**Hand-over note: six-wheeled ball collecting rover, one off**

I visited a hobbyist who runs the youth workshop of a table tennis club. Balls roll all over the hall during practice. He wants a small six-wheeled rover that drives up to them and gathers them, and that his pupils can study and rebuild. He needs one this year, and no more are planned.

What it must do:
- Gather table tennis balls (40 mm, 2.7 g) and hold three. A ball up to 25 mm off its line should still go in.
- Reach 0.2 m/s on the flat and turn on the spot between chair legs. Sessions last half an hour, mostly straight driving.
- Run on a dry, hard hall floor with tape and joints up to 1 mm high.
- Fit a locker tray of 230 x 230 x 100 mm, loaded, and weigh no more than 600 g without controller and cells.

For this first stage a pupil works the pick-up by hand, to see what happens to the ball. The pupils will motorise it later.

What it must mate with:
- The club's controller stays off the rover. It gives 9 V DC and 6.3 W in all, through two leads whose plugs press onto 2 x 2 studs and can be turned to reverse the polarity.
- The pupils will add pieces of their studded construction kit. Its sizes: 8.0 mm pitch, studs 4.8 mm across and 1.7 mm high, bricks 9.6 mm and plates 3.2 mm high, round holes for 4.8 mm pins, cross axles 4.8 mm across.

The workshop has a bench, hand tools and little else. Pupils must be able to take the rover apart and put it together by hand, without glue or screws, and replace lost small parts from kit spares.

On our side there is the model shop with its mill, lathe, laser cutter, press brake and printers, and the usual outside suppliers for mouldings, castings, sheet work, rubber goods and stock parts.

## Design

### What the ball and the hall ask for

A ball weighs 2.7 g, so a plain scoop only pushes it ahead. The rover has to grip it. To take a ball 25 mm off line, the mouth must be at least 2 x (25 + 20) = 90 mm wide, with no axle across it below the ball's top at 40 mm.

I take the rover at 540 g, or 5.3 N. On rubber with a friction of 0.8, the wheels of one side slip at 5.3 / 2 x 0.8 x 0.0248 m = 0.053 N m. Turning on the spot makes the tyres slip, so this is the drive's load case. The intake's load case is a pupil's finger and thumb, about 0.1 N m.

### Gripping a ball that has to rise

One horizontal roller over the mouth would press the ball onto the floor. Its gap is fixed, though, and it would jam as soon as the ball began to climb. Upright rollers grip the ball's flanks and let it rise between them.

There are two pairs. Their axes are 64 mm apart across the rover and the tyres have a radius of 15.2 mm, which leaves 33.6 mm for a 40 mm ball. On each side the thin tyre and its spindle together give 3.2 mm. Each spindle carries two 14 mm wide tyres, from 14 to 42 mm above the floor. The fronts of the rollers move inward, which draws in a ball that is off centre.

The pairs stand 32 mm apart, and between them a ball is free for 2.7 mm. The rover's own travel has to carry it across.

### Room for three balls

A flat pen would put the balls' centres over 80 mm and leave no place for a cross tie beneath them. I raise them instead. Two prongs climb from 6 to 19 mm above the floor, and a ramp between walls 48 mm apart takes over. The centres then span about 63 mm. Each new ball pushes the earlier ones up. When the top ball reaches the rear wall, the last one is still in the rear rollers, against the prongs' tips.

### A chassis that pupils can rebuild

A one-piece tub with studs on top would be stiffer, but pupils could not take it apart. I build the rover from bricks, plates and beams of the kit's sizes.

Two rails, 192 mm long, stand 112 mm apart. Their tiers overlap at the joints. Floor plates tie them behind the mouth, and a bridge lies across their tops. On each side a bent brace pins the top tier to the lowest.

A beam and two plates make 16 mm, which is also the centre distance of two 16-tooth gears of module 1. The bridge's three rows of holes therefore fit the roller gears directly.

### Six driven wheels without an axle across

Steered wheels would need a linkage round or over the mouth. With one motor for each side, the rover steers by skidding. The tyres' middles are 174 mm apart and the wheelbase is 128 mm, so the drive has a lever of 87 mm against 64 mm for the scrub of the end wheels.

A gear train outside each rail joins its three wheels: 40, 24, 40, 24, 40 teeth. The idlers make all wheels turn the same way, and 40 + 24 sets the 64 mm between axles.

The bought gearmotor gives 350 rpm free and 0.055 N m stalled, at 9 V and 0.35 A. Driving a wheel directly, it would barely reach the slip torque. A 12-tooth pinion on the rear 40-tooth gear gives:
- speed: 350 x 12 / 40 = 105 rpm, or 0.27 m/s;
- stalled torque: 0.055 x 40 / 12 x 0.9 = 0.165 N m, three times the slip torque;
- lasting torque at 0.1 A: 0.165 x 0.1 / 0.35 = 0.047 N m.

The teeth stand 0.8 mm above the pitch line and reach 1.2 mm below it, which leaves 0.4 mm at the roots.

Each wheel has its own cross axle, running dry in a beam hole. While the middle wheels ride over a joint, up to 2.7 N acts 23 mm outside the beam. That is 62 N mm on a section of about 7 mm³, or 9 MPa in acetal.

### Making the two roller sides turn against each other

On each side, three 16-tooth gears in a row join the front and rear rollers. Across the 64 mm gap, more 16-tooth gears would need three between the sides, hence four meshes, and both sides would turn the same way. Two 24-tooth gears fill 20 + 24 + 20 mm with three meshes, which is right. Their axes fall half a pitch off the grid, so they sit in short beams with holes under the studs.

At 0.1 N m a 16-tooth gear sees 0.1 / 0.008 = 12.5 N at the tooth, about 11 MPa at its root. I estimate that a ball needs 0.03 N m.

Each spindle hangs from two bearings, one above the other. A round band also runs round the right pair. It pulls with about 2.5 N a strand, so a stay holds those spindles' feet apart. A similar stay joins the left spindles on top. The half bush above it is the pupil's grip.

### Printed and bought pieces

No mould pays for one rover. Bricks, plates, beams, prongs and arms are printed in tough resin, which gives smooth faces and thin walls. Studs are oversize by 0.08 mm and print upright. The round holes for pins and axles in these resin pieces are reamed to 4.9 mm, except those of the two stays, which stay as printed. Gears and hubs carry torque and are sintered from PA12 with their axes upright.

Printed size may stray by about 0.15 mm, more than these grips. One piece of each material and colour is tried first, and the printer's offset is set from it.

Gearmotors, tyres, axles, pins, bushes and the band are bought, so lost ones can be replaced. There are no wires on board. The leads plug onto the motors' studded pads, which are open from above.

### Assembly and service

1. Push the pinions onto the motors and pin the prongs to their beams.
2. Lay the rails and floor. Push the axles through from the open middle, then fit gears and wheels.
3. Build the walls and ramp, seat the motors and tie them to the walls with plates.
4. Fit the braces and the cross blocks that hold the bridge.
5. Build the bridge aside with its gears and spindles, and snap it on.
6. Fit the rollers' wheels, the band and its stay from below.

The roller wheels come off downward and the road wheels outward.

### Check against the brief

- **Three balls:** room met on geometry, with the last one in the rollers. It lies 3.7 mm ahead of the rear axes, so the pinch pushes it forward. Whether the gears' friction holds it when the pupil lets go has to be worked out; if not, the rollers need a catch.
- **Ball 25 mm off line:** the mouth is 96 mm wide at its narrowest, between the bushes of the front axles, against 90 mm needed; the pull inward is to be tested.
- **Tray:** met. 202 mm over the tyres, 193 mm long, 87 mm high with the top ball at the rear wall.
- **Mass:** 540 g estimated against 600 g; to be weighed.
- **0.2 m/s:** 0.27 m/s free. At 0.2 m/s, 0.044 N m a side is left for drag; to be tested. That draws 0.35 x 0.044 / 0.165 = 0.093 A, under the lasting 0.1 A, so the motors bear half an hour straight ahead if the speed is reached.
- **Turning on the spot:** enough torque, to be tested. Slip needs slightly more than the motors bear for long, so turns must be short within the half hour. The tyres sweep a circle of about 270 mm; the club must tell us the gap between its chair legs.
- **Joints of 1 mm:** met. There is 3.0 mm under the rails, about 2.5 mm when the axles lean in their holes, and about 1.9 mm at the rails' front tips while the middle wheels ride over a joint.
- **Supply:** met with no margin, 2 x 9 x 0.35 = 6.3 W stalled. A later intake motor needs more, so the club must be asked for a stronger controller before then.
- **Kit sizes and work by hand:** sizes met; the grips are to be tested. A pin should give at about 20 N.
- **Pick-up by hand:** met in layout; the torque is to be tested. Until it has a motor, the rover gathers nothing unless someone turns it.

Two weak spots remain. Under a ball's pinch I expect a rear spindle to give 0.7 of the 0.9 mm to the middle axle's bush. That is too close for an estimate: a half bush there, with the axle 4 mm further out, has to be drawn. The bridge is held down only at its rear row, so the rover should be lifted by its rails until the front row has a tie too, which isn't in the model yet.

design.py (build123d, millimetres) builds the pieces and their assembly, and ends with product, the parts list, where each made piece names the folder of its shop programs. Its other words: bodies: what moves as one, the first standing still; joins: how the copies of a body hold; joints: a tree, each at 0 in the pose drawn; stops: copies that meet at the end of a range; couples: gears, screws, belts and cables; rolls: how it runs on the floor; cables: drawn only; order: each copy with the way it comes from, and how far; show: about six seconds of the product at work; along: threaded on before the wire is fixed; prop: only held or worked on; bends: pressed aside as the other moves; yearly: how many are made in a year; spec: the ratings, loads, sizes and flows of such a product; drives: what moves each axis; tools: tool points with their payload. Part 1 of 2:

FILE: design.py
"""Six-wheeled rover that collects table tennis balls, built on the stud grid of a construction kit.

x runs across (+x is the rover's left), y to the rear from the middle axle, z up from the floor.
"""

from collections import defaultdict
from itertools import combinations
from math import acos, atan2, cos, degrees, dist, pi, radians, sin, sqrt, tan

from build123d import *


# One rover is built, and no mould pays for one: bricks, arms, gears and hubs are printed to the kit's standard sizes, without draft
# The gearmotors, tyres, cross axles, pins and bushes are the kit's own spares, and are bought.

# The standard stud system of construction kits
PITCH, BRICK, PLATE = 8.0, 9.6, 3.2
GAP = 0.2  # between neighbours
WIDTH = PITCH - GAP
GRIP = 0.08  # of the studs, which have no barb, as they must part by hand
SOCKET, SOCKET_H = 4.8, 2.0
STUD_D, STUD_H, STUD_BORE, LEAD_IN = SOCKET + GRIP, 1.7, 3.0, 0.3
TUBE_BORE, ROOF = 4.6, 1.0
HOLE_D, HOLE_Z, COUNTERBORE_D, COUNTERBORE_H, SLEEVE_D = 4.9, 5.8, 6.2, 0.8, 6.8
AXLE_D, AXLE_RIB, AXLE_END = 4.78, 1.84, 0.6  # the standard cross axle
BORE_GRIP, SLIT_GRIP, BORE_PLAY = 0.06, 0.08, 0.06  # a closed or a slit cross bore grips only the tips of the ribs
NOSE = 2.0  # the low edge of a slope
ARM_W, THIN = 7.4, 3.9  # round-ended arms
STAY_HOLE_D = 5.0  # left as printed, with 0.2 of play on a spindle
ARM_COUNTERBORE = 6.0  # narrower than a beam's, to leave a wall that prints

# Pins and bushes
PIN_D, PIN_BORE, COLLAR_D, BARB_D, BARB_H, PIN_SLOT, PIN_SLOT_L = 4.8, 3.1, 5.9, 5.5, 0.8, 1.6, 6.8
BUSH_D, BUSH_WAIST, BUSH_FLANGE, BUSH_SLIT_L, BUSH_SLIT_W = 7.4, 6.5, 1.2, 4.5, 1.0

# Gears
MODULE, PRESSURE_ANGLE, ADDENDUM, DEDENDUM, THINNING = 1.0, 20, 0.8, 1.2, 0.12
WHEEL_TEETH, IDLER_TEETH, ROLLER_TEETH, PINION_TEETH = 40, 24, 16, 12
FACE, WEB, RIM, BOSS_D = 3.8, 1.4, 1.1, 6.6
EYE_D, EYE_R, SHORT_SLIT_L = 3.1, 4.3, 10.0  # the four windows and the slit of a roller gear
BEVEL_LAND, BEVEL_DROP, PINION_RECESS = 3.0, 1.4, 0.8
SPOKE_R, SPOKE_L, SPOKE_W, SLIT_L, SLIT_W = 13.4, 10.0, 1.0, 12.0, 1.2

# Wheels: radius and width of the tyre, radii of its inner and outer bead, wall, how far the sidewall lies back at bead and shoulder,
# the shoulder's radius, depth of the tread, its grooves from the middle, sipes round a shoulder
ROAD = dict(radius=24.8, width=28.0, beads=(18.6, 14.4), wall=2.2, sidewall=(0.3, 0), shoulder=3.2, tread=0.5, grooves=(-6.6, -2.2, 2.2, 6.6), sipes=60)
ROLLER = dict(radius=15.2, width=14.0, beads=(9.5, 9.5), wall=1.0, sidewall=(0, 0.5), shoulder=1.8, tread=0.3, grooves=(-2.6, 0, 2.6), sipes=40)
# A roller's tyre is thin and of 40 Shore A: it pinches a ball with 2 N, so its spindle gives only 0.7 of the 0.9 to the middle axle
FLANGE_H, FLANGE_T, FLANGE_IN = 0.6, 1.1, 0.3
BEAD_W, BEAD_STRETCH, HUB_WALL = 2.0, 0.025, 1.2  # a bead is 2.5% under its seat
TREAD_W = 0.8
ROAD_BOSS, ROAD_WEB, ROAD_BOSS_TOP = 1.0, 9.0, 15.0  # from the tyre's inner side
ROLLER_BOSS, ROLLER_WEB, HUB_BOSS_D = 1.5, 8.6, 7.2
BAND_D, BAND_R = 1.8, 12.2  # the band is wedged deep between the two tyres of a roller
BALL_D, BALL_WALL, BALL_SEAM = 40.0, 0.4, 0.2  # ITTF table tennis ball

# Chassis
AXLE_Z = ROAD["radius"]
WHEEL_STEP = MODULE * (WHEEL_TEETH + IDLER_TEETH)
RAIL_X, WALL_X, PRONG_X, PRONG_TIP = 60, 28, 12, 8
PRONG_STUDS, PRONG_NOSE, PRONG_H, PRONG_HOLES = 6, 3.0, 5 * PLATE, (32, 40, 48)  # the standard long slope with three holes
PRONG_END = PRONG_TIP + PRONG_STUDS * PITCH
FLOOR_SEAM = PRONG_END + 2 * PITCH  # between the two long plates of the floor
TIP, SHOULDER, THROAT, TAIL = -104, -40, 40, 88  # along y: rail tips, front of the third tier, front and rear of the floor
RAIL_IN, RAIL_OUT = RAIL_X - PITCH / 2, RAIL_X + PITCH / 2
DECK_Z = AXLE_Z - HOLE_Z  # top of the floor plate
RAIL_Z = DECK_Z - 2 * PLATE - BRICK
MOTOR_X, MOTOR_Z = RAIL_OUT - 2 * PITCH, DECK_Z + 2 * BRICK
SEAT_Z = MOTOR_Z + 2 * PLATE
GEAR_X = RAIL_X + PITCH
TYRE_X = GEAR_X + PITCH / 2 + ROAD_BOSS
BRACE_Y, BRACE_PIN_Z = 16, SEAT_Z + HOLE_Z
BRACE_KNEE = (2 * PITCH, RAIL_Z + HOLE_Z - BRACE_PIN_Z + 3 * PITCH)  # from the lowest hole of the upright

# Bridge
BRIDGE_Y, ROW_STEP = -16, MODULE * ROLLER_TEETH
BRIDGE_Z = SEAT_Z + BRICK + STUD_H + WIDTH / 2
CROSS_X = MODULE * IDLER_TEETH / 2
ROLLER_X = CROSS_X + MODULE * (IDLER_TEETH + ROLLER_TEETH) / 2
COLLAR_Z = BRIDGE_Z - 1.5 * PITCH - THIN - GAP / 2
ROLLER_TOP = COLLAR_Z - GAP - ROLLER_BOSS
ROLLER_GEAR_Z, SPINDLE_TOP, TOP_BUSH_Z = BRIDGE_Z + PITCH, 85.4, 78.4
TOP_STAY_Z = ROLLER_GEAR_Z + PITCH / 2  # it lies on the hubs of the left gears
FRONT_PINS, REAR_PINS = (-40, 0, 40), (-24, 0, 24)
BLOCK_X, BLOCK_Y = RAIL_IN - 2 * PITCH, BRIDGE_Y + ROW_STEP / 2  # the cross blocks that hold the bridge down
STAY_Z = ROLLER_TOP - 2 * ROLLER["width"] - ROLLER_BOSS - GAP / 2 - THIN
BALLS = ((0, -46.5, BALL_D / 2), (0, 14.6, 28.4), (4, 47.2, 51.2))  # at the mouth, on the prongs, on the ramp
RAMP_FOOT = (-4, 32, 39.6)  # where the second ball comes to lie when it has left the prongs; its way there is taken as straight
BALL_POLES = ((-0.5, -0.1, 0.9), (-1, -0.1, 0.2), (0.4, 0.6, 0.6))
APPROACH = 80

# The kit's 9 V gearmotor: x along the shaft, from the middle of the underside
MOTOR_STALL, MOTOR_RPM, STALL_AMPS, VOLTS = 0.055, 350, 0.35, 9  # stalled N m and free speed at its shaft, stalled current, supply
LASTING_AMPS, EFFICIENCY = 0.1, 0.9  # what it bears for long, at which its case stays under 40 C; what the last mesh and the axle pass on
CASE = 2 * PITCH - GAP / 2  # half of its width and length
CASE_H, SHELL_H, SEAM = 7 * PLATE, 9 * PLATE, 0.2
SHAFT_Z = AXLE_Z + MODULE * (WHEEL_TEETH + PINION_TEETH) / 2 - MOTOR_Z
FLANK_GROOVES, GROOVE_DEEP, GROOVE_SHALLOW, GROOVE_L = (1.5 * PLATE, 5.5 * PLATE), 1.6, 0.5, 12
MIDDLE_GROOVE, GROOVE_FAINT, GROOVE_WRAP = 3.5 * PLATE, 0.2, 4.8  # all three grooves run on round the corner of the front
BACK_ROUND, NOTCH_W, NOTCH_L, NOTCH_H = 1.2, 3.6, 1.0, 1.8  # edges of the raised back
POCKET_L, POCKET_W, POCKET_H = 6.4, 5.8, 0.5  # round each stud of the front
PAD_L, PAD_Z = 15.0, CASE_H - 2.0
CONTACT_T, CONTACT_W, CONTACT_BAR = 0.8, 2.0, 1.2
CONTACT_Y = PITCH / 2 + STUD_D / 2 - CONTACT_T / 2
JOURNAL_D, JOURNAL_L, JOURNAL_PLAY, THRUST_D, THRUST_L = 5.0, 10.0, 0.08, 8.0, 2.0  # the output in its bearing

BASE = (Align.CENTER, Align.CENTER, Align.MIN)


# Features that many pieces share


def polar(radius, angle):
    return radius * cos(radians(angle)), radius * sin(radians(angle))


def turned(*points):
    """The solid that an outline of (radius, z) points sweeps about Z."""
    with BuildPart() as part:
        with BuildSketch(Plane.XZ):
            Polygon(*points, align=None)
        revolve(axis=Axis.Z)
    return part.part


def block(x, y, z):
    """A box between two values on each axis."""
    return Solid.make_box(*(abs(b - a) for a, b in (x, y, z)), Plane((min(x), min(y), min(z))))


def stud(hollow=False):
    inner = STUD_BORE / 2 if hollow else 0
    return turned((inner, 0), (STUD_D / 2, 0), (STUD_D / 2, STUD_H - LEAD_IN), (STUD_D / 2 - LEAD_IN, STUD_H), (inner, STUD_H))


def pin_hole(length=WIDTH, counterbore=COUNTERBORE_D, bore=HOLE_D):
    """The standard hole along Z, with a counterbore at each end."""
    end, floor = length / 2 + GAP, length / 2 - COUNTERBORE_H
    half = [(bore / 2, floor), (counterbore / 2, floor), (counterbore / 2, end), (0, end)]
    return turned(*half, *[(r, -z) for r, z in reversed(half)])


def cross(across, rib):
    with BuildSketch() as sketch:
        Rectangle(across + 1, rib)
        Rectangle(rib, across + 1)
        Circle(across / 2, mode=Mode.INTERSECT)
    return sketch.sketch


def cross_way(*levels, grip=BORE_GRIP):
    """The room for a cross axle along Z, through levels of (z, how much wider each side is than where it grips)."""
    flank = [((AXLE_RIB + BORE_PLAY) / 2 + wider, z) for z, wider in levels]
    with BuildPart() as part:
        with BuildSketch(Plane.XZ):
            Polygon(*flank, *[(-x, z) for x, z in reversed(flank)], align=None)
        add(extrude(amount=PITCH / 2, both=True), rotation=(0, 0, 90))
        add(turned((0, levels[0][0]), *[((AXLE_D - grip) / 2 + wider, z) for z, wider in levels], (0, levels[-1][0])), mode=Mode.INTERSECT)
    return part.part


def cross_bore(low, high, grip=BORE_GRIP):
    """A cross bore with a lead-in at each face."""
    return cross_way((low, LEAD_IN), (low + LEAD_IN, 0), (high - LEAD_IN, 0), (high, LEAD_IN), grip=grip)


def long_cross_bore(low, seat, high):
    """A cross bore that grips for one pitch round z = seat, and is eased from there to a lead-in at each face."""
    start, end = seat - PITCH / 2, seat + PITCH / 2
    return cross_way((low, BORE_GRIP + LEAD_IN), (low + LEAD_IN, BORE_GRIP), (start, 0), (end, 0), (high - LEAD_IN, BORE_GRIP), (high, BORE_GRIP + LEAD_IN))


def slit_bore(length):
    """A gear's cross bore, with a slit along X that lets it spring."""
    with BuildPart() as part:
        with BuildSketch():
            SlotOverall(length, SLIT_W)
        extrude(amount=WIDTH / 2, both=True)
        add(cross_bore(-WIDTH / 2, WIDTH / 2, SLIT_GRIP))
    return part.part


def cross_rod(low, high, rounded_ends=2):
    with BuildPart() as part:
        with Locations((0, 0, low)):
            Cylinder(AXLE_D / 2, high - low, align=BASE)
        chamfer(part.edges().filter_by(GeomType.CIRCLE).sort_by(Axis.Z)[-rounded_ends:], AXLE_END)
        extrude(Plane.XY.offset(low) * cross(AXLE_D + 1, AXLE_RIB), high - low, mode=Mode.INTERSECT)
    return part.part


def underside(columns, rows, depth, posts=True):
    """The room under a brick, whose walls grip the studs together with pins (one row) or tubes."""
    with BuildPart() as room:
        with BuildSketch():
            Rectangle((columns - 1) * PITCH + SOCKET, (rows - 1) * PITCH + SOCKET)
            if posts:
                with GridLocations(PITCH, PITCH, columns - 1, max(rows - 1, 1)):
                    Circle((PITCH - SOCKET) / 2 if rows == 1 else PITCH / sqrt(2) - SOCKET / 2, mode=Mode.SUBTRACT)
                    if rows > 1:
                        Circle(TUBE_BORE / 2)
        extrude(amount=depth)
    return room.part


def outside(columns, rows, height):
    with BuildPart() as part:
        with BuildSketch():
            Rectangle(columns * PITCH - GAP, rows * PITCH - GAP)
        extrude(amount=height)
    return part.part


def sleeve(top):
    """The wall round a cross hole, which hangs from the roof."""
    with BuildPart() as part:
        with BuildSketch(Plane.XZ):
            with BuildLine():
                ThreePointArc((-SLEEVE_D / 2, HOLE_Z), (0, HOLE_Z - SLEEVE_D / 2), (SLEEVE_D / 2, HOLE_Z))
                Polyline((SLEEVE_D / 2, HOLE_Z), (SLEEVE_D / 2, top), (-SLEEVE_D / 2, top), (-SLEEVE_D / 2, HOLE_Z))
            make_face()
        extrude(amount=SOCKET / 2 + GAP, both=True)
    return part.part


def teeth(count):
    """The outline of an involute wheel, with a tooth on +X."""
    angle = radians(PRESSURE_ANGLE)
    pitch = MODULE * count / 2
    base, tip, root = pitch * cos(angle), pitch + MODULE * ADDENDUM, pitch - MODULE * DEDENDUM
    start = max(base, root) if base - root > 0.1 * MODULE else root

    def flank(radius, side, middle):
        roll = acos(min(base / radius, 1))
        half = (pi / 2 - THINNING) / count + tan(angle) - angle - tan(roll) + roll
        return polar(radius, middle + side * degrees(half))

    edges = []
    for k in range(count):
        middle = 360 * k / count
        for side in (-1, 1):
            edges.append(Edge.make_three_point_arc(*(flank(r, side, middle) for r in (start, (start + tip) / 2, tip))))
            if start > root:
                edges.append(Edge.make_line(flank(root, side, middle), flank(start, side, middle)))
        edges.append(Edge.make_line(flank(tip, -1, middle), flank(tip, 1, middle)))
        edges.append(Edge.make_line(flank(root, 1, middle), flank(root, -1, middle + 360 / count)))
    with BuildSketch() as sketch:
        add(Face(Wire(edges)))
    return sketch.sketch


# Bricks, plates and beams: length along X, origin in the middle of the underside


def brick(columns, rows, height=BRICK, holes=False):
    with BuildPart() as part:
        add(outside(columns, rows, height))
        add(underside(columns, rows, height - ROOF), mode=Mode.SUBTRACT)
        if rows == 1 and height > PLATE:  # webs tie the pins to the walls
            with BuildSketch(Plane.XY.offset(height - ROOF)), GridLocations(PITCH, PITCH, columns - 1, 1):
                Rectangle(1.2, SOCKET + 1)
            extrude(amount=height - ROOF - SOCKET_H, dir=(0, 0, -1))
        top = stud()
        with Locations((0, 0, height)), GridLocations(PITCH, PITCH, columns, rows):
            add(top)
        if holes:
            with GridLocations(PITCH, PITCH, columns - 1, rows - 1):
                Cylinder(TUBE_BORE / 2, height, align=BASE, mode=Mode.SUBTRACT)
    return part.part


def beam_holes(columns, under_studs=False):
    count = columns if under_studs else columns - 1
    return [PITCH * (k - (count - 1) / 2) for k in range(count)]


def beam(columns, under_studs=False):
    """A one-row brick with cross holes between its studs, or under them."""
    holes = beam_holes(columns, under_studs)
    top, wall, hole = stud(hollow=True), sleeve(BRICK - ROOF / 2), pin_hole()
    with BuildPart() as part:
        add(outside(columns, 1, BRICK))
        add(underside(columns, 1, BRICK - ROOF, posts=not under_studs), mode=Mode.SUBTRACT)
        with Locations(*[(x, 0) for x in holes]):
            add(wall)
        with Locations(*[(x, 0, HOLE_Z) for x in holes]):
            add(hole, rotation=(90, 0, 0), mode=Mode.SUBTRACT)
        with Locations((0, 0, BRICK)), GridLocations(PITCH, PITCH, columns, 1):
            add(top)
    return part.part


def slope(columns, rows):
    """A brick that falls toward -Y from its one row of studs."""
    front, back = (GAP - rows * PITCH) / 2, rows * PITCH / 2
    ridge = back - PITCH
    under = ROOF / cos(atan2(BRICK - NOSE, ridge - front))

    def below(drop):
        with BuildPart() as roof:
            with BuildSketch(Plane.YZ):
                Polygon((front, 0), (back, 0), (back, BRICK - drop), (ridge, BRICK - drop), (front, NOSE - drop), align=None)
            extrude(amount=columns * PITCH / 2, both=True)
        return roof.part

    with BuildPart() as part:
        add(outside(columns, rows, BRICK))
        add(below(0), mode=Mode.INTERSECT)
        add(underside(columns, rows, BRICK - ROOF) & below(under), mode=Mode.SUBTRACT)
        top = stud()
        with Locations((0, back - PITCH / 2, BRICK)), GridLocations(PITCH, PITCH, columns, 1):
            add(top)
    return part.part


def make_beam_16():
    return beam(16)


def make_beam_12():
    return beam(12)


def make_beam_8():
    return beam(8)


def make_beam_6():
    return beam(6)


def make_beam_4():
    return beam(4)


def make_beam_2():
    return beam(2)


def make_twin_hole_beam():
    return beam(2, under_studs=True)


def make_plate_1x10():
    return brick(10, 1, PLATE)


def make_plate_1x8():
    return brick(8, 1, PLATE)


def make_plate_1x4():
    return brick(4, 1, PLATE)


def make_plate_2x2():
    return brick(2, 2, PLATE)


def make_tie_plate():
    return brick(6, 2, PLATE, holes=True)


def make_plate_2x6():
    return brick(6, 2, PLATE)


def make_floor_plate():
    return brick(16, 2, PLATE)


def make_brick_1x4():
    return brick(4, 1)


def make_brick_2x4():
    return brick(4, 2)


def make_steep_slope():
    return slope(4, 2)


def make_flat_slope():
    return slope(4, 3)


def make_prong():
    """The standard long slope: it falls toward -X from its two studs, and has three holes in line with those of a beam."""
    middle = (PRONG_TIP + PRONG_END) / 2
    end, ridge = PRONG_END - middle - GAP / 2, THROAT - middle
    holes = [(y - middle, 0, PLATE) for y in PRONG_HOLES]

    def below(drop):
        with BuildPart() as roof:
            with BuildSketch(Plane.XZ):
                Polygon((-end, 0), (end, 0), (end, PRONG_H - drop), (ridge, PRONG_H - drop), (-end, PRONG_NOSE - drop), align=None)
            extrude(amount=PITCH / 2, both=True)
        return roof.part

    with BuildPart() as sleeves:
        with Locations(*holes):
            add(sleeve(PRONG_H))
        add(below(ROOF / 2), mode=Mode.INTERSECT)
    with BuildPart() as part:
        add(outside(PRONG_STUDS, 1, PRONG_H))
        add(below(0), mode=Mode.INTERSECT)
        add(underside(PRONG_STUDS, 1, PRONG_H, posts=False) & below(ROOF + GAP), mode=Mode.SUBTRACT)
        add(sleeves.part.solids())
        with Locations(*holes), Locations((0, 0, HOLE_Z)):
            add(pin_hole(), rotation=(90, 0, 0), mode=Mode.SUBTRACT)
        with Locations((ridge + PITCH, 0, PRONG_H)), GridLocations(PITCH, PITCH, 2, 1):
            add(stud(hollow=True))
    return part.part


# Arms, pins, axles and bushes: holes and axes along Z


BRACE_HOLES = [*[(0, k * PITCH) for k in range(6)], BRACE_KNEE, (BRACE_KNEE[0] + PITCH, BRACE_KNEE[1])]


def make_brace():
    """Upright along +Y from the origin, a knee, and a foot along +X."""
    knee_x, knee_y = BRACE_KNEE
    path = [(0, 6 * PITCH), (0, 0), BRACE_KNEE, (knee_x + 2 * PITCH, knee_y)]
    slant = degrees(atan2(knee_y, knee_x))
    with BuildPart() as part:
        with BuildSketch():
            for a, b in zip(path, path[1:]):
                with Locations(((a[0] + b[0]) / 2, (a[1] + b[1]) / 2)):
                    SlotCenterToCenter(dist(a, b), ARM_W, rotation=degrees(atan2(b[1] - a[1], b[0] - a[0])))
        extrude(amount=WIDTH / 2, both=True)
        hole, bore = pin_hole(WIDTH, ARM_COUNTERBORE), cross_bore(-WIDTH / 2, WIDTH / 2)
        with Locations(*BRACE_HOLES):
            add(hole, mode=Mode.SUBTRACT)
        with Locations(path[0], path[-1]):
            add(bore, mode=Mode.SUBTRACT)
        for side in (Plane.XY.offset(1), Plane.XY.offset(-WIDTH / 2)):
            with BuildSketch(side), Locations((knee_x / 2, knee_y / 2)):
                SlotOverall(dist((0, 0), BRACE_KNEE) - PITCH - 0.4, HOLE_D, rotation=slant)
            extrude(amount=WIDTH / 2 - 1, mode=Mode.SUBTRACT)
    return part.part


def straight_arm(holes, height):
    """A round-ended arm along X, as yet without its holes."""
    with BuildPart() as part:
        with BuildSketch():
            SlotCenterToCenter((holes - 1) * PITCH, ARM_W)
        extrude(amount=height / 2, both=True)
    return part.part


def holed_arm(holes, height, bore=HOLE_D):
    """The standard arm with a row of round holes."""
    with BuildPart() as part:
        add(straight_arm(holes, height))
        with GridLocations(PITCH, PITCH, holes, 1):
            add(pin_hole(height, ARM_COUNTERBORE, bore), mode=Mode.SUBTRACT)
    return part.part


def make_top_stay():
    return holed_arm(6, THIN, STAY_HOLE_D)


def make_stay():
    return holed_arm(5, THIN, STAY_HOLE_D)


def make_arm_9():
    return holed_arm(9, WIDTH)


def make_cross_block():
    """The standard connector: two cross bores along Z, and a round hole along Y between them."""
    with BuildPart() as part:
        add(straight_arm(3, WIDTH))
        add(pin_hole(ARM_W), rotation=(90, 0, 0), mode=Mode.SUBTRACT)
        with GridLocations(2 * PITCH, PITCH, 2, 1):
            add(cross_bore(-WIDTH / 2, WIDTH / 2), mode=Mode.SUBTRACT)
    return part.part


def pin_end(root):
    """A slit tube along +Z that snaps into a standard hole whose face lies at z = 0.1.
    Its barb slopes 45 degrees both ways and fades toward the slit: each leg gives 0.3 of the 0.8 that it has, under a push or pull of about 20 N."""
    tip = PITCH - GAP / 2
    with BuildPart() as part:
        add(turned((PIN_BORE / 2, root), (PIN_D / 2, root), (PIN_D / 2, tip - BARB_H), ((PIN_D + BARB_H) / 2, tip - BARB_H / 2), (PIN_D / 2, tip), (PIN_BORE / 2, tip)))
        with BuildSketch():
            SlotOverall(BARB_D, PIN_D + 0.04)
        extrude(amount=PITCH, both=True, mode=Mode.INTERSECT)
        with BuildSketch(Plane.XZ), Locations((0, tip)):
            SlotOverall(2 * PIN_SLOT_L, PIN_SLOT, rotation=90)
        extrude(amount=PITCH, both=True, mode=Mode.SUBTRACT)
    return part.part


def make_pin():
    with BuildPart() as part:
        add(pin_end(0))
        add(turned((PIN_BORE / 2, 0), (COLLAR_D / 2, 0), (COLLAR_D / 2, COUNTERBORE_H), (PIN_BORE / 2, COUNTERBORE_H)))
        mirror(about=Plane.XY)
    return part.part


def make_axle_pin():
    """The pin points to -Z and the cross axle to +Z."""
    with BuildPart() as part:
        add(pin_end(COUNTERBORE_H), rotation=(0, 180, 0))
        with Locations((0, 0, -COUNTERBORE_H)):
            Cylinder(COLLAR_D / 2, COUNTERBORE_H, align=BASE)
        add(cross_rod(0, WIDTH, rounded_ends=1))
    return part.part


def make_axle_4():
    return cross_rod(0, 4 * PITCH - GAP)


def make_axle_5():
    return cross_rod(0, 5 * PITCH - GAP)


def make_axle_6():
    return cross_rod(0, 6 * PITCH - GAP)


def make_axle_10():
    return cross_rod(0, 10 * PITCH - GAP)


def make_bush():
    """The flange at z = 0 is notched to sit between four studs, and the waist is slit so that the bore springs."""
    flange = [(BUSH_D / 2, BUSH_FLANGE), (BUSH_WAIST / 2, BUSH_FLANGE + LEAD_IN)]
    with BuildPart() as part:
        add(turned((0, 0), (BUSH_D / 2, 0), *flange, *[(r, WIDTH - z) for r, z in reversed(flange)], (BUSH_D / 2, WIDTH), (0, WIDTH)))
        with PolarLocations(PITCH / sqrt(2), 4, 45):
            Cylinder(SOCKET / 2 - 0.05, BUSH_FLANGE + LEAD_IN, align=BASE, mode=Mode.SUBTRACT)
        add(cross_bore(0, WIDTH), mode=Mode.SUBTRACT)
        with BuildSketch(Plane.XZ), Locations((0, WIDTH / 2)):
            SlotOverall(BUSH_SLIT_L, BUSH_SLIT_W, rotation=90)
        extrude(amount=BUSH_D, both=True, mode=Mode.SUBTRACT)
    return part.part


def make_half_bush():
    with BuildPart() as part:
        add(turned((0, 0), (BUSH_D / 2, 0), (BUSH_D / 2, 1), (BUSH_WAIST / 2, 1.5), (BUSH_WAIST / 2, THIN - 1.5), (BUSH_D / 2, THIN - 1), (BUSH_D / 2, THIN), (0, THIN)))
        add(cross_bore(0, THIN), mode=Mode.SUBTRACT)
    return part.part


# Gears: axis Z, origin in the middle

INNER_EYES = [(x * PITCH / 2, y * PITCH / 2) for x in (-1, 1) for y in (-1, 1)]


def rimmed(count):
    """A toothed rim on a thin web."""
    with BuildPart() as part:
        extrude(teeth(count), FACE / 2, both=True)
        inside = MODULE * (count / 2 - DEDENDUM) - RIM
        with Locations((0, 0, (FACE + WEB) / 2), (0, 0, -(FACE + WEB) / 2)):
            Cylinder(inside, FACE, mode=Mode.SUBTRACT)
    return part.part


def make_gear_40():
    eyes = INNER_EYES + [p for x, y in INNER_EYES for p in ((3 * x, y), (x, 3 * y))]
    with BuildPart() as part:
        add(rimmed(WHEEL_TEETH))
        with PolarLocations(SPOKE_R, 4, 45):
            Box(SPOKE_L, SPOKE_W, FACE - 0.8)
        with BuildSketch():
            Rectangle(PITCH, PITCH)
            with Locations(*eyes):
                Circle(BOSS_D / 2)
        extrude(amount=WIDTH / 2, both=True)
        with Locations(*eyes):
            Cylinder(HOLE_D / 2, WIDTH, mode=Mode.SUBTRACT)
        add(slit_bore(SLIT_L), mode=Mode.SUBTRACT)
        with PolarLocations(PITCH, 4):
            add(cross_way((-WEB, 0), (WEB, 0)), mode=Mode.SUBTRACT)
    return part.part


def make_gear_24():
    with BuildPart() as part:
        add(rimmed(IDLER_TEETH))
        with BuildSketch():
            Rectangle(PITCH, PITCH)
            with Locations(*INNER_EYES):
                Circle(BOSS_D / 2)
        extrude(amount=WIDTH / 2, both=True)
        with Locations(*INNER_EYES):
            Cylinder(HOLE_D / 2, WIDTH, mode=Mode.SUBTRACT)
        add(slit_bore(SLIT_L), mode=Mode.SUBTRACT)
    return part.part


def make_gear_16():
    with BuildPart() as part:
        add(rimmed(ROLLER_TEETH))
        Cylinder(BOSS_D / 2, WIDTH)
        with PolarLocations(EYE_R, 4, 45):
            Cylinder(EYE_D / 2, WIDTH, mode=Mode.SUBTRACT)
        add(slit_bore(SHORT_SLIT_L), mode=Mode.SUBTRACT)
    return part.part


def make_pinion():
    """Twelve teeth, bevelled toward both faces."""
    tip = MODULE * (PINION_TEETH / 2 + ADDENDUM)
    with BuildPart() as part:
        extrude(teeth(PINION_TEETH), WIDTH / 2, both=True)
        half = [(tip + GAP, BEVEL_LAND / 2 - GAP), (tip - 0.4, WIDTH / 2 - 1.1), (tip - BEVEL_DROP, WIDTH / 2), (0, WIDTH / 2)]
        add(turned(*half, *[(r, -z) for r, z in reversed(half)]), mode=Mode.INTERSECT)
        with Locations((0, 0, WIDTH / 2), (0, 0, -WIDTH / 2)):
            Cylinder(BUSH_D / 2, 2 * PINION_RECESS, mode=Mode.SUBTRACT)
        Cylinder(BUSH_WAIST / 2 - 0.1, WIDTH)
        add(cross_bore(-WIDTH / 2, WIDTH / 2), mode=Mode.SUBTRACT)
    return part.part


# Wheels: axis Z, z = 0 at the tyre's inner side


def tyre(radius, width, beads, wall, sidewall, shoulder, tread, grooves, sipes):
    edge, bead, back = radius - tread / 2, FLANGE_IN + FLANGE_T, sidewall[1]

    def side(seat, z):
        """Outer and inner points of one sidewall, from the bead up."""
        clear, seat = seat + FLANGE_H + GAP, seat * (1 - BEAD_STRETCH)
        outer = [(seat, z(bead)), (clear, z(bead)), (clear + GAP, z(sidewall[0])), (edge - shoulder, z(back))]
        inner = [(seat, z(bead + BEAD_W)), (clear + GAP, z(bead + BEAD_W)), (clear + 1.4, z(wall + back / 2)), (radius - wall - 1, z(wall + back)), (radius - wall, z(wall + back + 1))]
        return outer, inner

    (low, low_in), (high, high_in) = side(beads[0], lambda z: z), side(beads[1], lambda z: width - z)
    flat = max(grooves) + TREAD_W
    with BuildPart() as part:
        with BuildSketch(Plane.XZ):
            with BuildLine():
                Polyline(*reversed(low), *low_in, *reversed(high_in), *high)
                RadiusArc(low[-1], (edge, back + shoulder), -shoulder)
                Polyline((edge, back + shoulder), (radius, width / 2 - flat), (radius, width / 2 + flat), (edge, width - back - shoulder))
                RadiusArc((edge, width - back - shoulder), high[-1], -shoulder)
            make_face()
            with Locations(*[(radius, width / 2 + z) for z in grooves]):
                Rectangle(2 * tread, TREAD_W, mode=Mode.SUBTRACT)
        revolve(axis=Axis.Z)
        with BuildPart(mode=Mode.PRIVATE) as sipe:
            reach = width / 2 - flat - 0.6
            with BuildSketch(Plane.XZ):
                Polygon((edge - 0.6 * shoulder, -1), (radius + 1, -1), (radius + 1, reach), (edge - tread + 0.1, reach), (edge - tread, back + 0.7 * shoulder), (edge - 0.6 * shoulder, back + 0.2 * shoulder), align=None)
            extrude(amount=TREAD_W / 2, both=True)
            mirror(about=Plane.XY.offset(width / 2))
        with PolarLocations(0, sipes):
            add(sipe.part.solids(), mode=Mode.SUBTRACT)
    return part.part


def bead_seat(seat, z):
    """Flange, seat and keeper of one bead, from the wheel's side inward."""
    start, end = FLANGE_IN + FLANGE_T, FLANGE_IN + FLANGE_T + BEAD_W
    return [(seat + FLANGE_H, z(FLANGE_IN)), (seat + FLANGE_H, z(start)), (seat, z(start)), (seat, z(end)), (seat + 0.5, z(end)), (seat + 0.5, z(end + 1)), (seat, z(end + 1.5))]


def make_road_tyre():
    return tyre(**ROAD)


def make_roller_tyre():
    return tyre(**ROLLER)


def make_road_hub():
    (big, small), width, web = ROAD["beads"], ROAD["width"], ROAD_WEB + WEB
    dish = small - HUB_WALL
    with BuildPart() as part:
        add(turned(*bead_seat(big, lambda z: z), (small, web), *reversed(bead_seat(small, lambda z: width - z)), (dish + 0.6, width - FLANGE_IN), (dish, width - 1.5), (dish - 0.2, web),
                   (HUB_BOSS_D / 2, web), (HUB_BOSS_D / 2 - 0.1, ROAD_BOSS_TOP), (0, ROAD_BOSS_TOP), (0, -ROAD_BOSS + GAP / 2), (HUB_BOSS_D / 2 - 0.1, -ROAD_BOSS + GAP / 2),
                   (HUB_BOSS_D / 2, ROAD_WEB), (dish + 0.4, ROAD_WEB), (big - HUB_WALL - 0.1, 4.4), (big - HUB_WALL, FLANGE_IN)))
        with BuildPart(mode=Mode.PRIVATE) as rib:
            with BuildSketch(Plane.XZ):
                Polygon((3, web), (dish, web), (dish, web + 2.8), (3, web + 2), align=None)
            extrude(amount=HUB_WALL / 2, both=True)
        with PolarLocations(0, 6, 30):
            add(rib.part)
        with Locations((0, 0, web)), PolarLocations(PITCH + 0.4, 6):
            Cylinder(HUB_BOSS_D / 2, 2, align=BASE)
            Cylinder(HOLE_D / 2, PITCH, mode=Mode.SUBTRACT)
        add(long_cross_bore(-ROAD_BOSS + GAP / 2, ROAD_WEB + WEB / 2, ROAD_BOSS_TOP), mode=Mode.SUBTRACT)
    return part.part


def make_roller_hub():
    """The boss stands proud of the tyre at +Z."""
    seat, width = ROLLER["beads"][0], ROLLER["width"]
    dish, low, high = seat - HUB_WALL, ROLLER_WEB, ROLLER_WEB + WEB
    with BuildPart() as part:
        add(turned(*bead_seat(seat, lambda z: z), *reversed(bead_seat(seat, lambda z: width - z)), (dish + 0.8, width - FLANGE_IN), (dish, width - 1.5), (dish - 0.1, high),
                   (HUB_BOSS_D / 2, high), (HUB_BOSS_D / 2 - 0.1, width + ROLLER_BOSS), (0, width + ROLLER_BOSS), (0, 0), (HUB_BOSS_D / 2 - 0.1, 0),
                   (HUB_BOSS_D / 2, low), (dish - 0.1, low), (dish, FLANGE_IN)))
        add(long_cross_bore(0, ROLLER_WEB + WEB / 2, width + ROLLER_BOSS), mode=Mode.SUBTRACT)
    return part.part


def make_band():
    """A round band as it lies over two rollers."""
    with BuildPart() as part:
        with BuildSketch(mode=Mode.PRIVATE) as loop:
            SlotCenterToCenter(2 * ROW_STEP, 2 * BAND_R, rotation=90)
        path = loop.sketch.wire()
        with BuildSketch(Plane(origin=path @ 0, z_dir=path % 0)):
            Circle(BAND_D / 2)
        sweep(path=path)
    return part.part


def make_ball():
    """Two halves that meet in a fine seam."""
    with BuildPart() as part:
        with BuildSketch(Plane.XZ):
            Circle(BALL_D / 2)
            Circle(BALL_D / 2 - BALL_WALL, mode=Mode.SUBTRACT)
            with Locations((BALL_D / 2, 0)):
                Rectangle(BALL_SEAM, BALL_SEAM, rotation=45, mode=Mode.SUBTRACT)
            split(bisect_by=Plane.YZ)
        revolve(axis=Axis.Z)
    return part.part


# The bought gearmotor, drawn from outside: x along the shaft, origin in the middle of its underside


def along_shaft(x, y=0, z=SHAFT_Z):
    """A plane across the shaft, with its own X along the motor's y and its own Y up."""
    return Plane(origin=(x, y, z), x_dir=(0, 1, 0), z_dir=(1, 0, 0))


def journal(play=0.0):
    """The round part of the output along Z, with the collar that keeps it in."""
    radius, collar, inner = (JOURNAL_D + play) / 2, THRUST_D / 2 + play, CASE - JOURNAL_L
    return turned((0, inner - play), (collar, inner - play), (collar, inner + THRUST_L + play), (radius, inner + THRUST_L + play), (radius, CASE), (0, CASE))


def make_motor_case():
    """A low front with the gears, and a raised back in two halves with the motor."""
    with BuildPart() as part:
        add(block((-CASE, 0), (-CASE, CASE), (0, SHELL_H)))
        fillet(part.edges().filter_by(Axis.X).group_by(Axis.Z)[-1], BACK_ROUND)
        add(block((0, CASE), (-CASE, CASE), (0, CASE_H)))
        add(block((-CASE, 0), (-WIDTH, WIDTH), (-ROOF, 0)))  # belly
        for z, depth in (*((z, GROOVE_DEEP) for z in FLANK_GROOVES), (MIDDLE_GROOVE, GROOVE_FAINT)):
            with Locations((CASE / 2, -CASE, z), (CASE / 2, CASE, z)):
                Box(CASE, 2 * depth, PLATE, mode=Mode.SUBTRACT)
            with BuildSketch(along_shaft(CASE, z=z)), GridLocations(2 * CASE, 1, 2, 1):
                SlotOverall(2 * GROOVE_WRAP, PLATE)
            extrude(amount=-min(depth, GROOVE_SHALLOW), mode=Mode.SUBTRACT)
            with BuildSketch(Plane.XZ.offset(CASE), Plane.XZ.offset(-CASE)), Locations((0, z)):
                SlotOverall(2 * GROOVE_L, PLATE)
            extrude(amount=min(depth, GROOVE_SHALLOW), both=True, mode=Mode.SUBTRACT)
        with Locations((0, -CASE, CASE_H / 2), (0, CASE, CASE_H / 2)):  # the seams of the case
            Box(SEAM, 2 * SEAM, CASE_H, align=(Align.MIN, Align.CENTER, Align.CENTER), mode=Mode.SUBTRACT)
        with Locations((-CASE / 2, 0, SHELL_H)):
            Box(CASE, SEAM, 2 * SEAM, mode=Mode.SUBTRACT)
        with BuildSketch(Plane.XZ):
            Polygon((0, SHELL_H), (-NOTCH_L, SHELL_H), (0, SHELL_H - NOTCH_H), align=None)
        extrude(amount=NOTCH_W / 2, both=True, mode=Mode.SUBTRACT)
        with BuildSketch(Plane.XY.offset(CASE_H)), Locations((PITCH, 0)), GridLocations(PITCH, 3 * PITCH, 2, 2):
            Rectangle(POCKET_L, POCKET_W)
            Circle(STUD_D / 2, mode=Mode.SUBTRACT)
        extrude(amount=-POCKET_H, mode=Mode.SUBTRACT)
        add([block((0, PAD_L), (-WIDTH, WIDTH), (PAD_Z, CASE_H)), along_shaft(0) * journal(JOURNAL_PLAY)], mode=Mode.SUBTRACT)
        with Locations((PITCH, 0)):
            add(underside(2, 4, SOCKET_H), mode=Mode.SUBTRACT)
        with Locations((-PITCH, 0)), GridLocations(1, 3 * PITCH, 1, 2):
            add(underside(2, 1, SOCKET_H), mode=Mode.SUBTRACT)
        top = stud(hollow=True)
        with Locations((PITCH, 0, CASE_H)), GridLocations(PITCH, 3 * PITCH, 2, 2):
            add(top)
        with Locations((-PITCH, 0, SHELL_H)), GridLocations(PITCH, PITCH, 2, 4):
            add(top)
    return part.part


def make_terminal_pad():
    """The standard 2 x 2 contact plate; a contact stands in the flank of each stud."""
    with BuildPart() as part:
        add(block((0, PAD_L), (-WIDTH, WIDTH), (PAD_Z, CASE_H)))
        with Locations((PITCH, 0, CASE_H)), GridLocations(PITCH, PITCH, 2, 2):
            add(stud())
        with Locations((PITCH, 0, CASE_H + STUD_H / 2)), GridLocations(PITCH, 2 * CONTACT_Y + 1, 2, 2):
            Box(STUD_D, CONTACT_T + 1, STUD_H, mode=Mode.SUBTRACT)
        with Locations((PITCH, 0, PAD_Z)), GridLocations(1, 2 * CONTACT_Y, 1, 2):
            add(make_contact(), mode=Mode.SUBTRACT)
    return part.part


def make_contact():
    """One pole: a bar with a prong for each of two studs."""
    with BuildPart() as part:
        Box(PITCH + CONTACT_W, CONTACT_T, CONTACT_BAR, align=BASE)
        with GridLocations(PITCH, 1, 2, 1):
            Box(CONTACT_W, CONTACT_T, CASE_H + STUD_H - GAP - PAD_Z, align=BASE)
    return part.part


def make_output_shaft():
    """Along Z; it ends in a cross axle."""
    with BuildPart() as part:
        add([journal(), cross_rod(CASE, CASE + WIDTH, rounded_ends=1)])
    return part.part


# Where each copy goes

spots = defaultdict(list)
bodies = {"frame": []}
joins, joints, couples, drives, road_wheels, roller_tyres = [], [], [], [], [], []
SIDES, INTAKE = {"left": 1, "right": -1}, "left front roller"
ACROSS, UP, DOWN = [1, 0, 0], [0, 0, 1], [0, 0, -1]


def put(name, location, body="frame"):
    """Notes the place and the body of one more copy, and gives its name."""
    spots[name].append(location)
    copy = f"{name}-{len(spots[name])}"
    bodies.setdefault(body, []).append(copy)
    return copy


def join(kind, *pairs):
    joins.extend([a, b, kind] for a, b in pairs)


def step(copy, way, travel=20):
    return {"put": [copy], "from": list(way), "travel": travel}


def group(name, first, *steps):
    return {"group": name, "steps": [{"put": first}, *steps]}


def hinge(name, at, axis):
    joints.append({"name": name, "type": "hinge", "on": "frame", "moves": name, "at": list(at), "axis": axis})


def mesh(follower, driver):
    """Couples two wheels, each given as (joint, copy, teeth)."""
    couples.append({"follows": follower[0], "drive": driver[0], "ratio": -driver[2] / follower[2], "between": [follower[1], driver[1]]})


def clocked(angle, count, bearing, other_count):
    """The angle of a wheel in mesh with one that stands at angle, seen from that one at bearing."""
    return (bearing + 180 + (180 + (bearing - angle) * count) / other_count) % (360 / other_count)


def outward(side, x, y, z):
    """A place whose Z points away from the rover's middle, with its Y up."""
    return Plane(origin=(side * x, y, z), x_dir=(0, side, 0), z_dir=(side, 0, 0)).location


def lay(stack, name, x, y, z, height=BRICK, frame=Location()):
    """Lays a brick over the ranges x and y with its base at z; its length follows the longer range."""
    x, y = sorted(x), sorted(y)
    copy = put(name, frame * Pos(sum(x) / 2, sum(y) / 2, z) * Rot(0, 0, 90 * (y[1] - y[0] > x[1] - x[0])))
    stack.append((copy, x, y, z, z + height))
    return copy


def lengthwise(stack, name, x, y, z, height=BRICK):
    return lay(stack, name, (x - PITCH / 2, x + PITCH / 2), y, z, height)


def press_studs(stack):
    """Each brick of (copy, x range, y range, base, top) grips those that it stands on."""
    for a, b in combinations(stack, 2):
        stacked = min(abs(a[4] - b[3]), abs(b[4] - a[3])) < 0.01
        if stacked and all(min(p[1], q[1]) - max(p[0], q[0]) > 1 for p, q in zip(a[1:3], b[1:3])):
            join("press", (a[0], b[0]))


def lay_rail(stack, side):
    """One rail with the bearing of its rear axle; gives the beams that take pins."""
    x, rail = side * RAIL_X, {}
    lengthwise(stack, "Black beam 8", x, (TIP, SHOULDER), RAIL_Z)
    rail["low"] = lengthwise(stack, "Black beam 16", x, (SHOULDER, TAIL), RAIL_Z)
    for name, y in (("Grey plate 1x10", (TIP, -24)), ("Grey plate 1x10", (-24, 56)), ("Grey plate 1x4", (56, TAIL))):
        lengthwise(stack, name, x, y, RAIL_Z + BRICK, PLATE)
    for name, y in (("Grey plate 1x8", (TIP, SHOULDER)), ("Grey plate 1x10", (SHOULDER, THROAT))):
        lengthwise(stack, name, x, y, DECK_Z - PLATE, PLATE)
    rail["front"] = lengthwise(stack, "Black beam 16", x, (TIP, 24), DECK_Z)
    rail["rear"] = lengthwise(stack, "Black beam 8", x, (24, TAIL), DECK_Z)
    lengthwise(stack, "Black beam 16", x, (SHOULDER, TAIL), DECK_Z + BRICK)
    for z in (MOTOR_Z, MOTOR_Z + PLATE):
        lengthwise(stack, "Grey plate 1x10", x, (SHOULDER + PITCH, THROAT + PITCH), z, PLATE)
    rail["seat"] = lengthwise(stack, "Black beam 8", x, (SHOULDER + 2 * PITCH, THROAT), SEAT_Z)
    for z in (DECK_Z, DECK_Z + BRICK):
        lengthwise(stack, "White beam 4", x - side * PITCH, (56, TAIL), z)
    return rail


def lay_floor(stack):
    """Two long plates tie the rails together; the front row leaves room for the tops of the prongs."""
    for y in ((PRONG_END, FLOOR_SEAM), (FLOOR_SEAM, TAIL)):
        lay(stack, "Floor plate", (-RAIL_OUT, RAIL_OUT), y, DECK_Z - PLATE, PLATE)
    lay(stack, "Black plate 2x2", (-PITCH, PITCH), (THROAT, PRONG_END), DECK_Z - PLATE, PLATE)
    for side in SIDES.values():
        lay(stack, "Black plate 2x6", (side * 2 * PITCH, side * RAIL_OUT), (THROAT, PRONG_END), DECK_Z - PLATE, PLATE)


def lay_scoop(stack):
    """Each prong has its studs in the foot of the ramp, and is pinned to one of two beams that hang under the floor; gives the group."""
    plate, steps = lay(stack, "Yellow plate 2x2", (-PITCH, PITCH), (THROAT, PRONG_END), RAIL_Z, PLATE), []
    for side in SIDES.values():
        keel = lengthwise(stack, "Black beam 4", side * PITCH / 2, (THROAT, FLOOR_SEAM), RAIL_Z + PLATE)
        prong = lengthwise(stack, "Prong", side * PRONG_X, (PRONG_TIP, PRONG_END), RAIL_Z, PRONG_H)
        pin = put("Pin", outward(side, PITCH, PRONG_HOLES[-1], RAIL_Z + PLATE + HOLE_Z))
        join("snap", (pin, keel), (pin, prong))
        steps += [step(keel, UP), *(step(copy, [side, 0, 0]) for copy in (pin, prong))]
    return group("scoop", [plate], *steps)


def lay_wall(stack, side):
    """One wall of the channel, the motor's inner support and the plate that ties the motor to the wall."""
    for z in (DECK_Z, DECK_Z + BRICK):
        lay(stack, "White beam 2", (side * 32, side * 48), (72, 80), z)
        lengthwise(stack, "White beam 8", side * WALL_X, (16, 80), z)
    for tier, (name, rear) in enumerate((("Yellow beam 8", TAIL), ("Grey beam 8", TAIL), ("Yellow beam 6", 72))):
        lengthwise(stack, name, side * WALL_X, (24, rear), MOTOR_Z + tier * BRICK)
    lay(stack, "Tie plate", (side * 24, side * 40), (THROAT, TAIL), MOTOR_Z + SHELL_H, PLATE)


def lay_ramp(stack):
    """The ramp on the floor, and the rear wall; gives that wall's top beam."""
    for name, y, tier in (
        ("Red flat slope", (THROAT, 64), 0), ("Red brick 1x4", (72, 80), 0),
        ("Black steep slope", (56, 72), 1), ("Red brick 2x4", (72, TAIL), 1),
        ("Red steep slope", (64, 80), 2), ("Red brick 1x4", (80, TAIL), 2),
        ("Red steep slope", (72, TAIL), 3),
    ):
        lay(stack, name, (-2 * PITCH, 2 * PITCH), y, DECK_Z + tier * BRICK)
    lay(stack, "Grey beam 8", (-4 * PITCH, 4 * PITCH), (80, TAIL), DECK_Z + 4 * BRICK)
    return lay(stack, "Yellow beam 6", (-3 * PITCH, 3 * PITCH), (80, TAIL), DECK_Z + 5 * BRICK)


def fit_gearmotor(label, side, angle):
    """One gearmotor with its output at that angle; gives its pinion, its fixed and its moving part, its studded faces and its group."""
    name, motor = f"{label} motor output", Pos(side * MOTOR_X, WHEEL_STEP, MOTOR_Z) * Rot(0, 0, 90 - 90 * side)
    shaft = motor * along_shaft(0).location * Rot(0, 0, angle)
    case, pad = put("Motor case", motor), put("Terminal pad", motor)
    contacts = [put(pole, motor * Pos(PITCH, s * CONTACT_Y, PAD_Z)) for pole, s in (("Plus contact", 1), ("Minus contact", -1))]
    output, pinion = put("Output shaft", shaft, name), put("Pinion", shaft * Pos(0, 0, GEAR_X - MOTOR_X), name)
    hinge(name, (shaft * Pos(0, 0, CASE - JOURNAL_L / 2)).position, ACROSS)
    join("press", (pinion, output))
    length = (WHEEL_STEP - CASE, WHEEL_STEP + CASE)
    studded = [(case, sorted((side * MOTOR_X, side * (MOTOR_X + way * CASE))), length, MOTOR_Z, MOTOR_Z + high) for way, high in ((1, CASE_H), (-1, SHELL_H))]
    return pinion, [case, output], studded, group(f"{label} gearmotor", [case, pad, *contacts, output], step(pinion, [side, 0, 0]))


def fit_wheels(label, side, rail, pinion, motor):
    """Three wheels and the two idlers between them; gives the steps. Each axle goes in from the open middle with its bush on, and a thumb backs it there."""
    out, steps, train = [side, 0, 0], [], []
    for where, y in (("rear", WHEEL_STEP), ("middle", 0), ("front", -WHEEL_STEP)):
        name, rear = f"{label} {where} wheel", where == "rear"
        inner = RAIL_IN - PITCH * rear  # the rear axle also runs in the motor's support
        axle = put("Axle 6" if rear else "Axle 5", outward(side, inner - PITCH + GAP / 2, y, AXLE_Z), name)
        bush = put("Bush", outward(side, inner - GAP / 2, y, AXLE_Z) * Rot(0, 180, 0), name)
        gear = put("Green gear 40" if rear else "Grey gear 40", outward(side, GEAR_X, y, AXLE_Z), name)
        hub, rubber = (put(piece, outward(side, TYRE_X, y, AXLE_Z), name) for piece in ("Road hub", "Road tyre"))
        hinge(name, (side * RAIL_X, y, AXLE_Z), ACROSS)
        join("press", (bush, axle), (gear, axle), (hub, axle), (rubber, hub))  # a tyre is stretched over its hub's flanges
        steps += [group(f"{name} axle", [axle], step(bush, [-side, 0, 0])), {"put": [f"@{name} axle"], "path": [[-side * 5 * PITCH, 0, 0], [0, 0, 50]]}]
        steps += [step(gear, out, 30), group(name, [hub], step(rubber, out, 40))]
        road_wheels.append([name, rubber])
        train.append((name, gear, WHEEL_TEETH))
    for where, y, k in (("rear", WHEEL_STEP / 2, 1), ("front", -WHEEL_STEP / 2, 3)):
        name = f"{label} {where} idler"
        place = outward(side, GEAR_X, y, AXLE_Z) * Rot(0, 0, clocked(0, WHEEL_TEETH, 0, IDLER_TEETH))
        pin, gear = put("Axle pin", place * Pos(0, 0, -PITCH / 2), name), put("Gear 24", place, name)
        hinge(name, (side * RAIL_X, y, AXLE_Z), ACROSS)
        join("press", (gear, pin))
        join("snap", (pin, rail[where]))
        steps += [step(pin, out), step(gear, out)]
        train.insert(k, (name, gear, IDLER_TEETH))
    for driver, follower in zip(train, train[1:]):
        mesh(follower, driver)
    mesh((f"{label} motor output", pinion, PINION_TEETH), train[0])
    ratio = WHEEL_TEETH / PINION_TEETH
    peak = MOTOR_STALL * ratio * EFFICIENCY  # the tyres slip at about 0.05 N m a side, a third of that; free speed is 0.27 m/s
    drives.append({"joint": train[0][0], "by": motor, "rated": round(peak * LASTING_AMPS / STALL_AMPS, 3), "peak": round(peak, 3), "speed": round(6 * MOTOR_RPM / ratio)})
    return [*steps, *(step(f"@{wheel}", out, 30) for wheel, _, _ in train[::2])]


def fit_brace(side, rail):
    """The brace locks the rail's top tier to its lowest by two pins."""
    pins = [put("Pin", outward(side, RAIL_IN, y, z)) for y, z in ((BRACE_Y, BRACE_PIN_Z), (BRACE_Y + BRACE_KNEE[0], RAIL_Z + HOLE_Z))]
    brace = put("Brace", outward(1, side * (RAIL_IN - PITCH / 2), BRACE_Y, BRACE_PIN_Z - 3 * PITCH))
    join("snap", (pins[0], rail["seat"]), (pins[1], rail["low"]), *((pin, brace) for pin in pins))
    return [step(copy, [-side, 0, 0], 9) for copy in (*pins, brace)]


def lay_bridge():
    """Three rows of beams on their sides, with their studs to the rear; gives the middle row's beams by the gears that they carry, the rear beam and the steps."""
    stack, middle, one_row = [], {}, (-PITCH / 2, PITCH / 2)
    frame = Pos(0, BRIDGE_Y - ROW_STEP - HOLE_Z, BRIDGE_Z) * Rot(-90, 0, 0)
    outer_rows = {row: lay(stack, "Red beam 16", (-RAIL_OUT, RAIL_OUT), one_row, row * ROW_STEP, frame=frame) for row in (0, 2)}
    for side in SIDES.values():
        middle[side * ROLLER_X] = lay(stack, "Blue beam 6", (side * 2 * PITCH, side * RAIL_OUT), one_row, ROW_STEP, frame=frame)
        middle[side * CROSS_X] = lay(stack, "Twin hole beam", (0, side * 2 * PITCH), one_row, ROW_STEP, frame=frame)
        for z in (BRICK, 2 * ROW_STEP - PLATE):
            lay(stack, "Grey plate 1x8", (0, side * RAIL_OUT), one_row, z, PLATE, frame)
        for z in (ROW_STEP - PLATE, ROW_STEP + BRICK):
            lay(stack, "Grey plate 1x4", (side * 4 * PITCH, side * RAIL_OUT), one_row, z, PLATE, frame)
    for z in (ROW_STEP - PLATE, ROW_STEP + BRICK):
        lay(stack, "Grey plate 1x8", (-4 * PITCH, 4 * PITCH), one_row, z, PLATE, frame)
    press_studs(stack)
    first, *others = sorted(stack, key=lambda entry: entry[3])
    steps = [{"put": [first[0]]}, *(step(entry[0], [0, 1, 0]) for entry in others)]
    for row, upper in outer_rows.items():
        if row == 0:
            lower = put("Black beam 12", Pos(0, 0, -PITCH) * frame)
        else:  # a shorter arm leaves room for the cross blocks
            lower = put("Arm 9", Pos(0, BRIDGE_Y + ROW_STEP, BRIDGE_Z - PITCH))
        pins = [put("Pin", Pos(x, BRIDGE_Y + (row - 1) * ROW_STEP, BRIDGE_Z - PITCH / 2)) for x in (REAR_PINS if row else FRONT_PINS)]
        join("snap", *((pin, other) for pin in pins for other in (upper, lower)))
        steps += [step(copy, DOWN) for copy in (*pins, lower)]
    return middle, outer_rows[2], steps

def fit_cross_block(label, side, beam_above):
    """The bridge lies on the studs of the rail's top beam. An axle pin ties its rear row to a cross block, whose axle sits in that beam; gives the steps."""
    out, inward = [side, 0, 0], [-side, 0, 0]
    connector = put("Cross block", Pos(side * BLOCK_X, BLOCK_Y, BRACE_PIN_Z) * Rot(0, 0, 90))
    axle = put("Axle 4", outward(side, BLOCK_X - PITCH + GAP / 2, BLOCK_Y, BRACE_PIN_Z))
    inner, outer, stop = (put("Grey half bush", outward(side, x, BLOCK_Y, BRACE_PIN_Z)) for x in (BLOCK_X - ARM_W / 2 - THIN, BLOCK_X + ARM_W / 2, RAIL_IN + GAP / 2 - THIN))
    pin = put("Black axle pin", Pos(side * BLOCK_X, BLOCK_Y + PITCH, BRIDGE_Z - PITCH / 2) * Rot(180, 0, 0))
    join("press", (inner, axle), (outer, axle), (stop, axle), (pin, connector))
    join("snap", (pin, beam_above))
    steps = [step(inner, inward), *(step(copy, out, 30) for copy in (connector, outer, stop)), step(pin, UP)]
    return [group(f"{label} cross block", [axle], *steps), step(f"@{label} cross block", inward, 10)]


def fit_roller(name, place, gear):
    """A spindle with its gear, a collar and two wheels back to back; gives the spindle, its steps and those of the wheels."""
    axle = put("Axle 10", place * Pos(0, 0, SPINDLE_TOP - 10 * PITCH + GAP), name)
    collar = put("Grey half bush", place * Pos(0, 0, COLLAR_Z), name)
    join("press", (gear, axle), (collar, axle))
    wheels = []
    for tier, flip, way in (("upper", 0, UP), ("lower", 180, DOWN)):
        hub, rubber = (put(piece, place * Pos(0, 0, ROLLER_TOP - ROLLER["width"]) * Rot(flip, 0, 0), name) for piece in ("Roller hub", "Roller tyre"))
        join("press", (hub, axle), (rubber, hub))  # a tyre is stretched over its hub's flanges
        wheels += [group(f"{name} {tier} wheel", [hub], step(rubber, way)), step(f"@{name} {tier} wheel", DOWN, 45)]
        roller_tyres.append(rubber)
    return axle, [step(axle, UP, 90), step(gear, UP), step(collar, DOWN, 50)], wheels


def fit_band(spindles):
    """It pulls with 2.5 N a strand, which a stay between the feet of the spindles takes. Gives the steps."""
    band = put("Band", Pos(-ROLLER_X, BRIDGE_Y, ROLLER_TOP - ROLLER["width"]))
    stay = put("Stay", Pos(-ROLLER_X, BRIDGE_Y, STAY_Z + THIN / 2) * Rot(0, 0, 90))
    steps = [{"put": [band], "in_place": "wound"}, step(stay, DOWN)]  # the band is stretched over the rollers from below
    for name, piece in (("right front roller", "Teal half bush"), ("right rear roller", "Grey half bush")):
        axle, place = spindles[name]
        keeper = put(piece, place * Pos(0, 0, STAY_Z - GAP / 2 - THIN), name)
        join("press", (keeper, axle))
        steps.append(step(keeper, DOWN))
    return steps


def fit_top_stay(spindles):
    """The stay lies on the left gears. Both spindles turn in its round holes, and a half bush on the front one keeps it on; gives the steps."""
    axle, place = spindles[INTAKE]
    stay = put("Top stay", Pos(ROLLER_X, BRIDGE_Y - PITCH / 2, TOP_STAY_Z + THIN / 2) * Rot(0, 0, 90))
    keeper = put("Grey half bush", place * Pos(0, 0, TOP_BUSH_Z), INTAKE)
    join("press", (keeper, axle))
    return [step(stay, UP), step(keeper, UP)]


def fit_intake(middle):
    """Idlers and cross gears tie the four rollers together, so that the two sides turn against each other. No motor is fitted to them yet:
    finger and thumb turn the left front spindle by its half bush. Gives the spindles, the steps on the bridge and those of the rollers' wheels."""
    wheels, spindles, steps, wheel_steps = {}, {}, [], []
    for name, x, row, count, driver, bearing in (
        (INTAKE, ROLLER_X, 0, ROLLER_TEETH, None, 0),
        ("left roller idler", ROLLER_X, 1, ROLLER_TEETH, INTAKE, 90),
        ("left rear roller", ROLLER_X, 2, ROLLER_TEETH, "left roller idler", 90),
        ("left cross gear", CROSS_X, 1, IDLER_TEETH, "left roller idler", 180),
        ("right cross gear", -CROSS_X, 1, IDLER_TEETH, "left cross gear", 180),
        ("right roller idler", -ROLLER_X, 1, ROLLER_TEETH, "right cross gear", 180),
        ("right front roller", -ROLLER_X, 0, ROLLER_TEETH, "right roller idler", -90),
        ("right rear roller", -ROLLER_X, 2, ROLLER_TEETH, "right roller idler", 90),
    ):
        y = BRIDGE_Y + (row - 1) * ROW_STEP
        angle = clocked(wheels[driver][3], wheels[driver][2], bearing, count) + 45 * (count == IDLER_TEETH) if driver else 0
        place = Pos(x, y, 0) * Rot(0, 0, angle)
        gear = put(f"Gear {count}", place * Pos(0, 0, ROLLER_GEAR_Z), name)
        wheels[name] = (name, gear, count, angle)
        hinge(name, (x, y, BRIDGE_Z), UP)
        if driver:
            mesh(wheels[name], wheels[driver])
        if row == 1:
            pin = put("Axle pin", place * Pos(0, 0, ROLLER_GEAR_Z - PITCH / 2), name)
            join("press", (gear, pin))
            join("snap", (pin, middle[x]))
            steps += [step(pin, UP), step(gear, UP)]
        else:
            axle, above, below = fit_roller(name, place, gear)
            spindles[name] = axle, place
            steps += above
            wheel_steps += below
    return spindles, [*steps, *fit_top_stay(spindles)], wheel_steps


def tier_by_tier(stack, *groups):
    """The steps that lay the bricks of a stack, and groups given as (base, name), from the lowest up."""
    tiers = sorted([*groups, *((z, copy) for copy, _, _, z, _ in stack)], key=lambda entry: entry[0])
    return [step(copy, UP, 30) for _, copy in tiers]


PINION_ANGLE = clocked(0, WHEEL_TEETH, 90, PINION_TEETH)
base, scoop, channel, motor_faces, motor_groups, wheel_steps, fittings = [], [], [], [], [], [], []
rails = {side: lay_rail(base, side) for side in SIDES.values()}
lay_floor(base)
scoop_group = lay_scoop(scoop)
middle_row, rear_row, bridge_steps = lay_bridge()
spindles, intake_steps, roller_steps = fit_intake(middle_row)
band_steps = fit_band(spindles)
for label, side in SIDES.items():
    lay_wall(channel, side)
    pinion, motor, studded, motor_group = fit_gearmotor(label, side, PINION_ANGLE)
    motor_faces += studded
    motor_groups.append(motor_group)
    wheel_steps += fit_wheels(label, side, rails[side], pinion, motor)
    fittings += fit_brace(side, rails[side]) + fit_cross_block(label, side, rear_row)
rear_wall = lay_ramp(channel)
press_studs(base + scoop + channel + motor_faces)

# The rollers draw the ball at the mouth through both their pairs, onto the tips of the prongs; the rover drives on meanwhile, which takes the ball over the 2.7
# between the pairs. It pushes the second up the prongs to the ramp, and that one the third up to the rear wall: the rover is then full.
BALL_NAMES = ("ball", "second ball", "third ball")
BALL_WAYS = [Vector(way).normalized() for way in ((0, 1, 0), Vector(RAMP_FOOT) - Vector(BALLS[1]), (0, PITCH, BRICK))]


def run_up(start, way, to, reach):
    """How far a ball goes from its start along its way, until it is so near to a point."""
    apart = Vector(to) - Vector(start)
    along = apart.dot(way)
    return along - sqrt(reach**2 - apart.length**2 + along**2)


def pushed(drawn_in):
    """The travel of each ball, when the first has been drawn in so far."""
    travels = [drawn_in]
    for k in (1, 2):
        behind = Vector(BALLS[k - 1]) + BALL_WAYS[k - 1] * travels[-1]
        travels.append(max(0, -run_up(BALLS[k], -BALL_WAYS[k], behind, BALL_D)))
    return {name: round(travel, 2) for name, travel in zip(BALL_NAMES, travels)}


MEETS = run_up(BALLS[0], BALL_WAYS[0], BALLS[1], BALL_D)
DRAWN_IN = run_up(BALLS[0], BALL_WAYS[0], (PRONG_X - WIDTH / 2, PRONG_TIP + GAP / 2, RAIL_Z + PRONG_NOSE), BALL_D / 2)
FULL = pushed(DRAWN_IN)
ENDS = {**FULL, "third ball": round((TAIL - WIDTH - GAP / 2 - BALL_D / 2 - BALLS[2][1]) / BALL_WAYS[2].Y, 2)}
balls = []
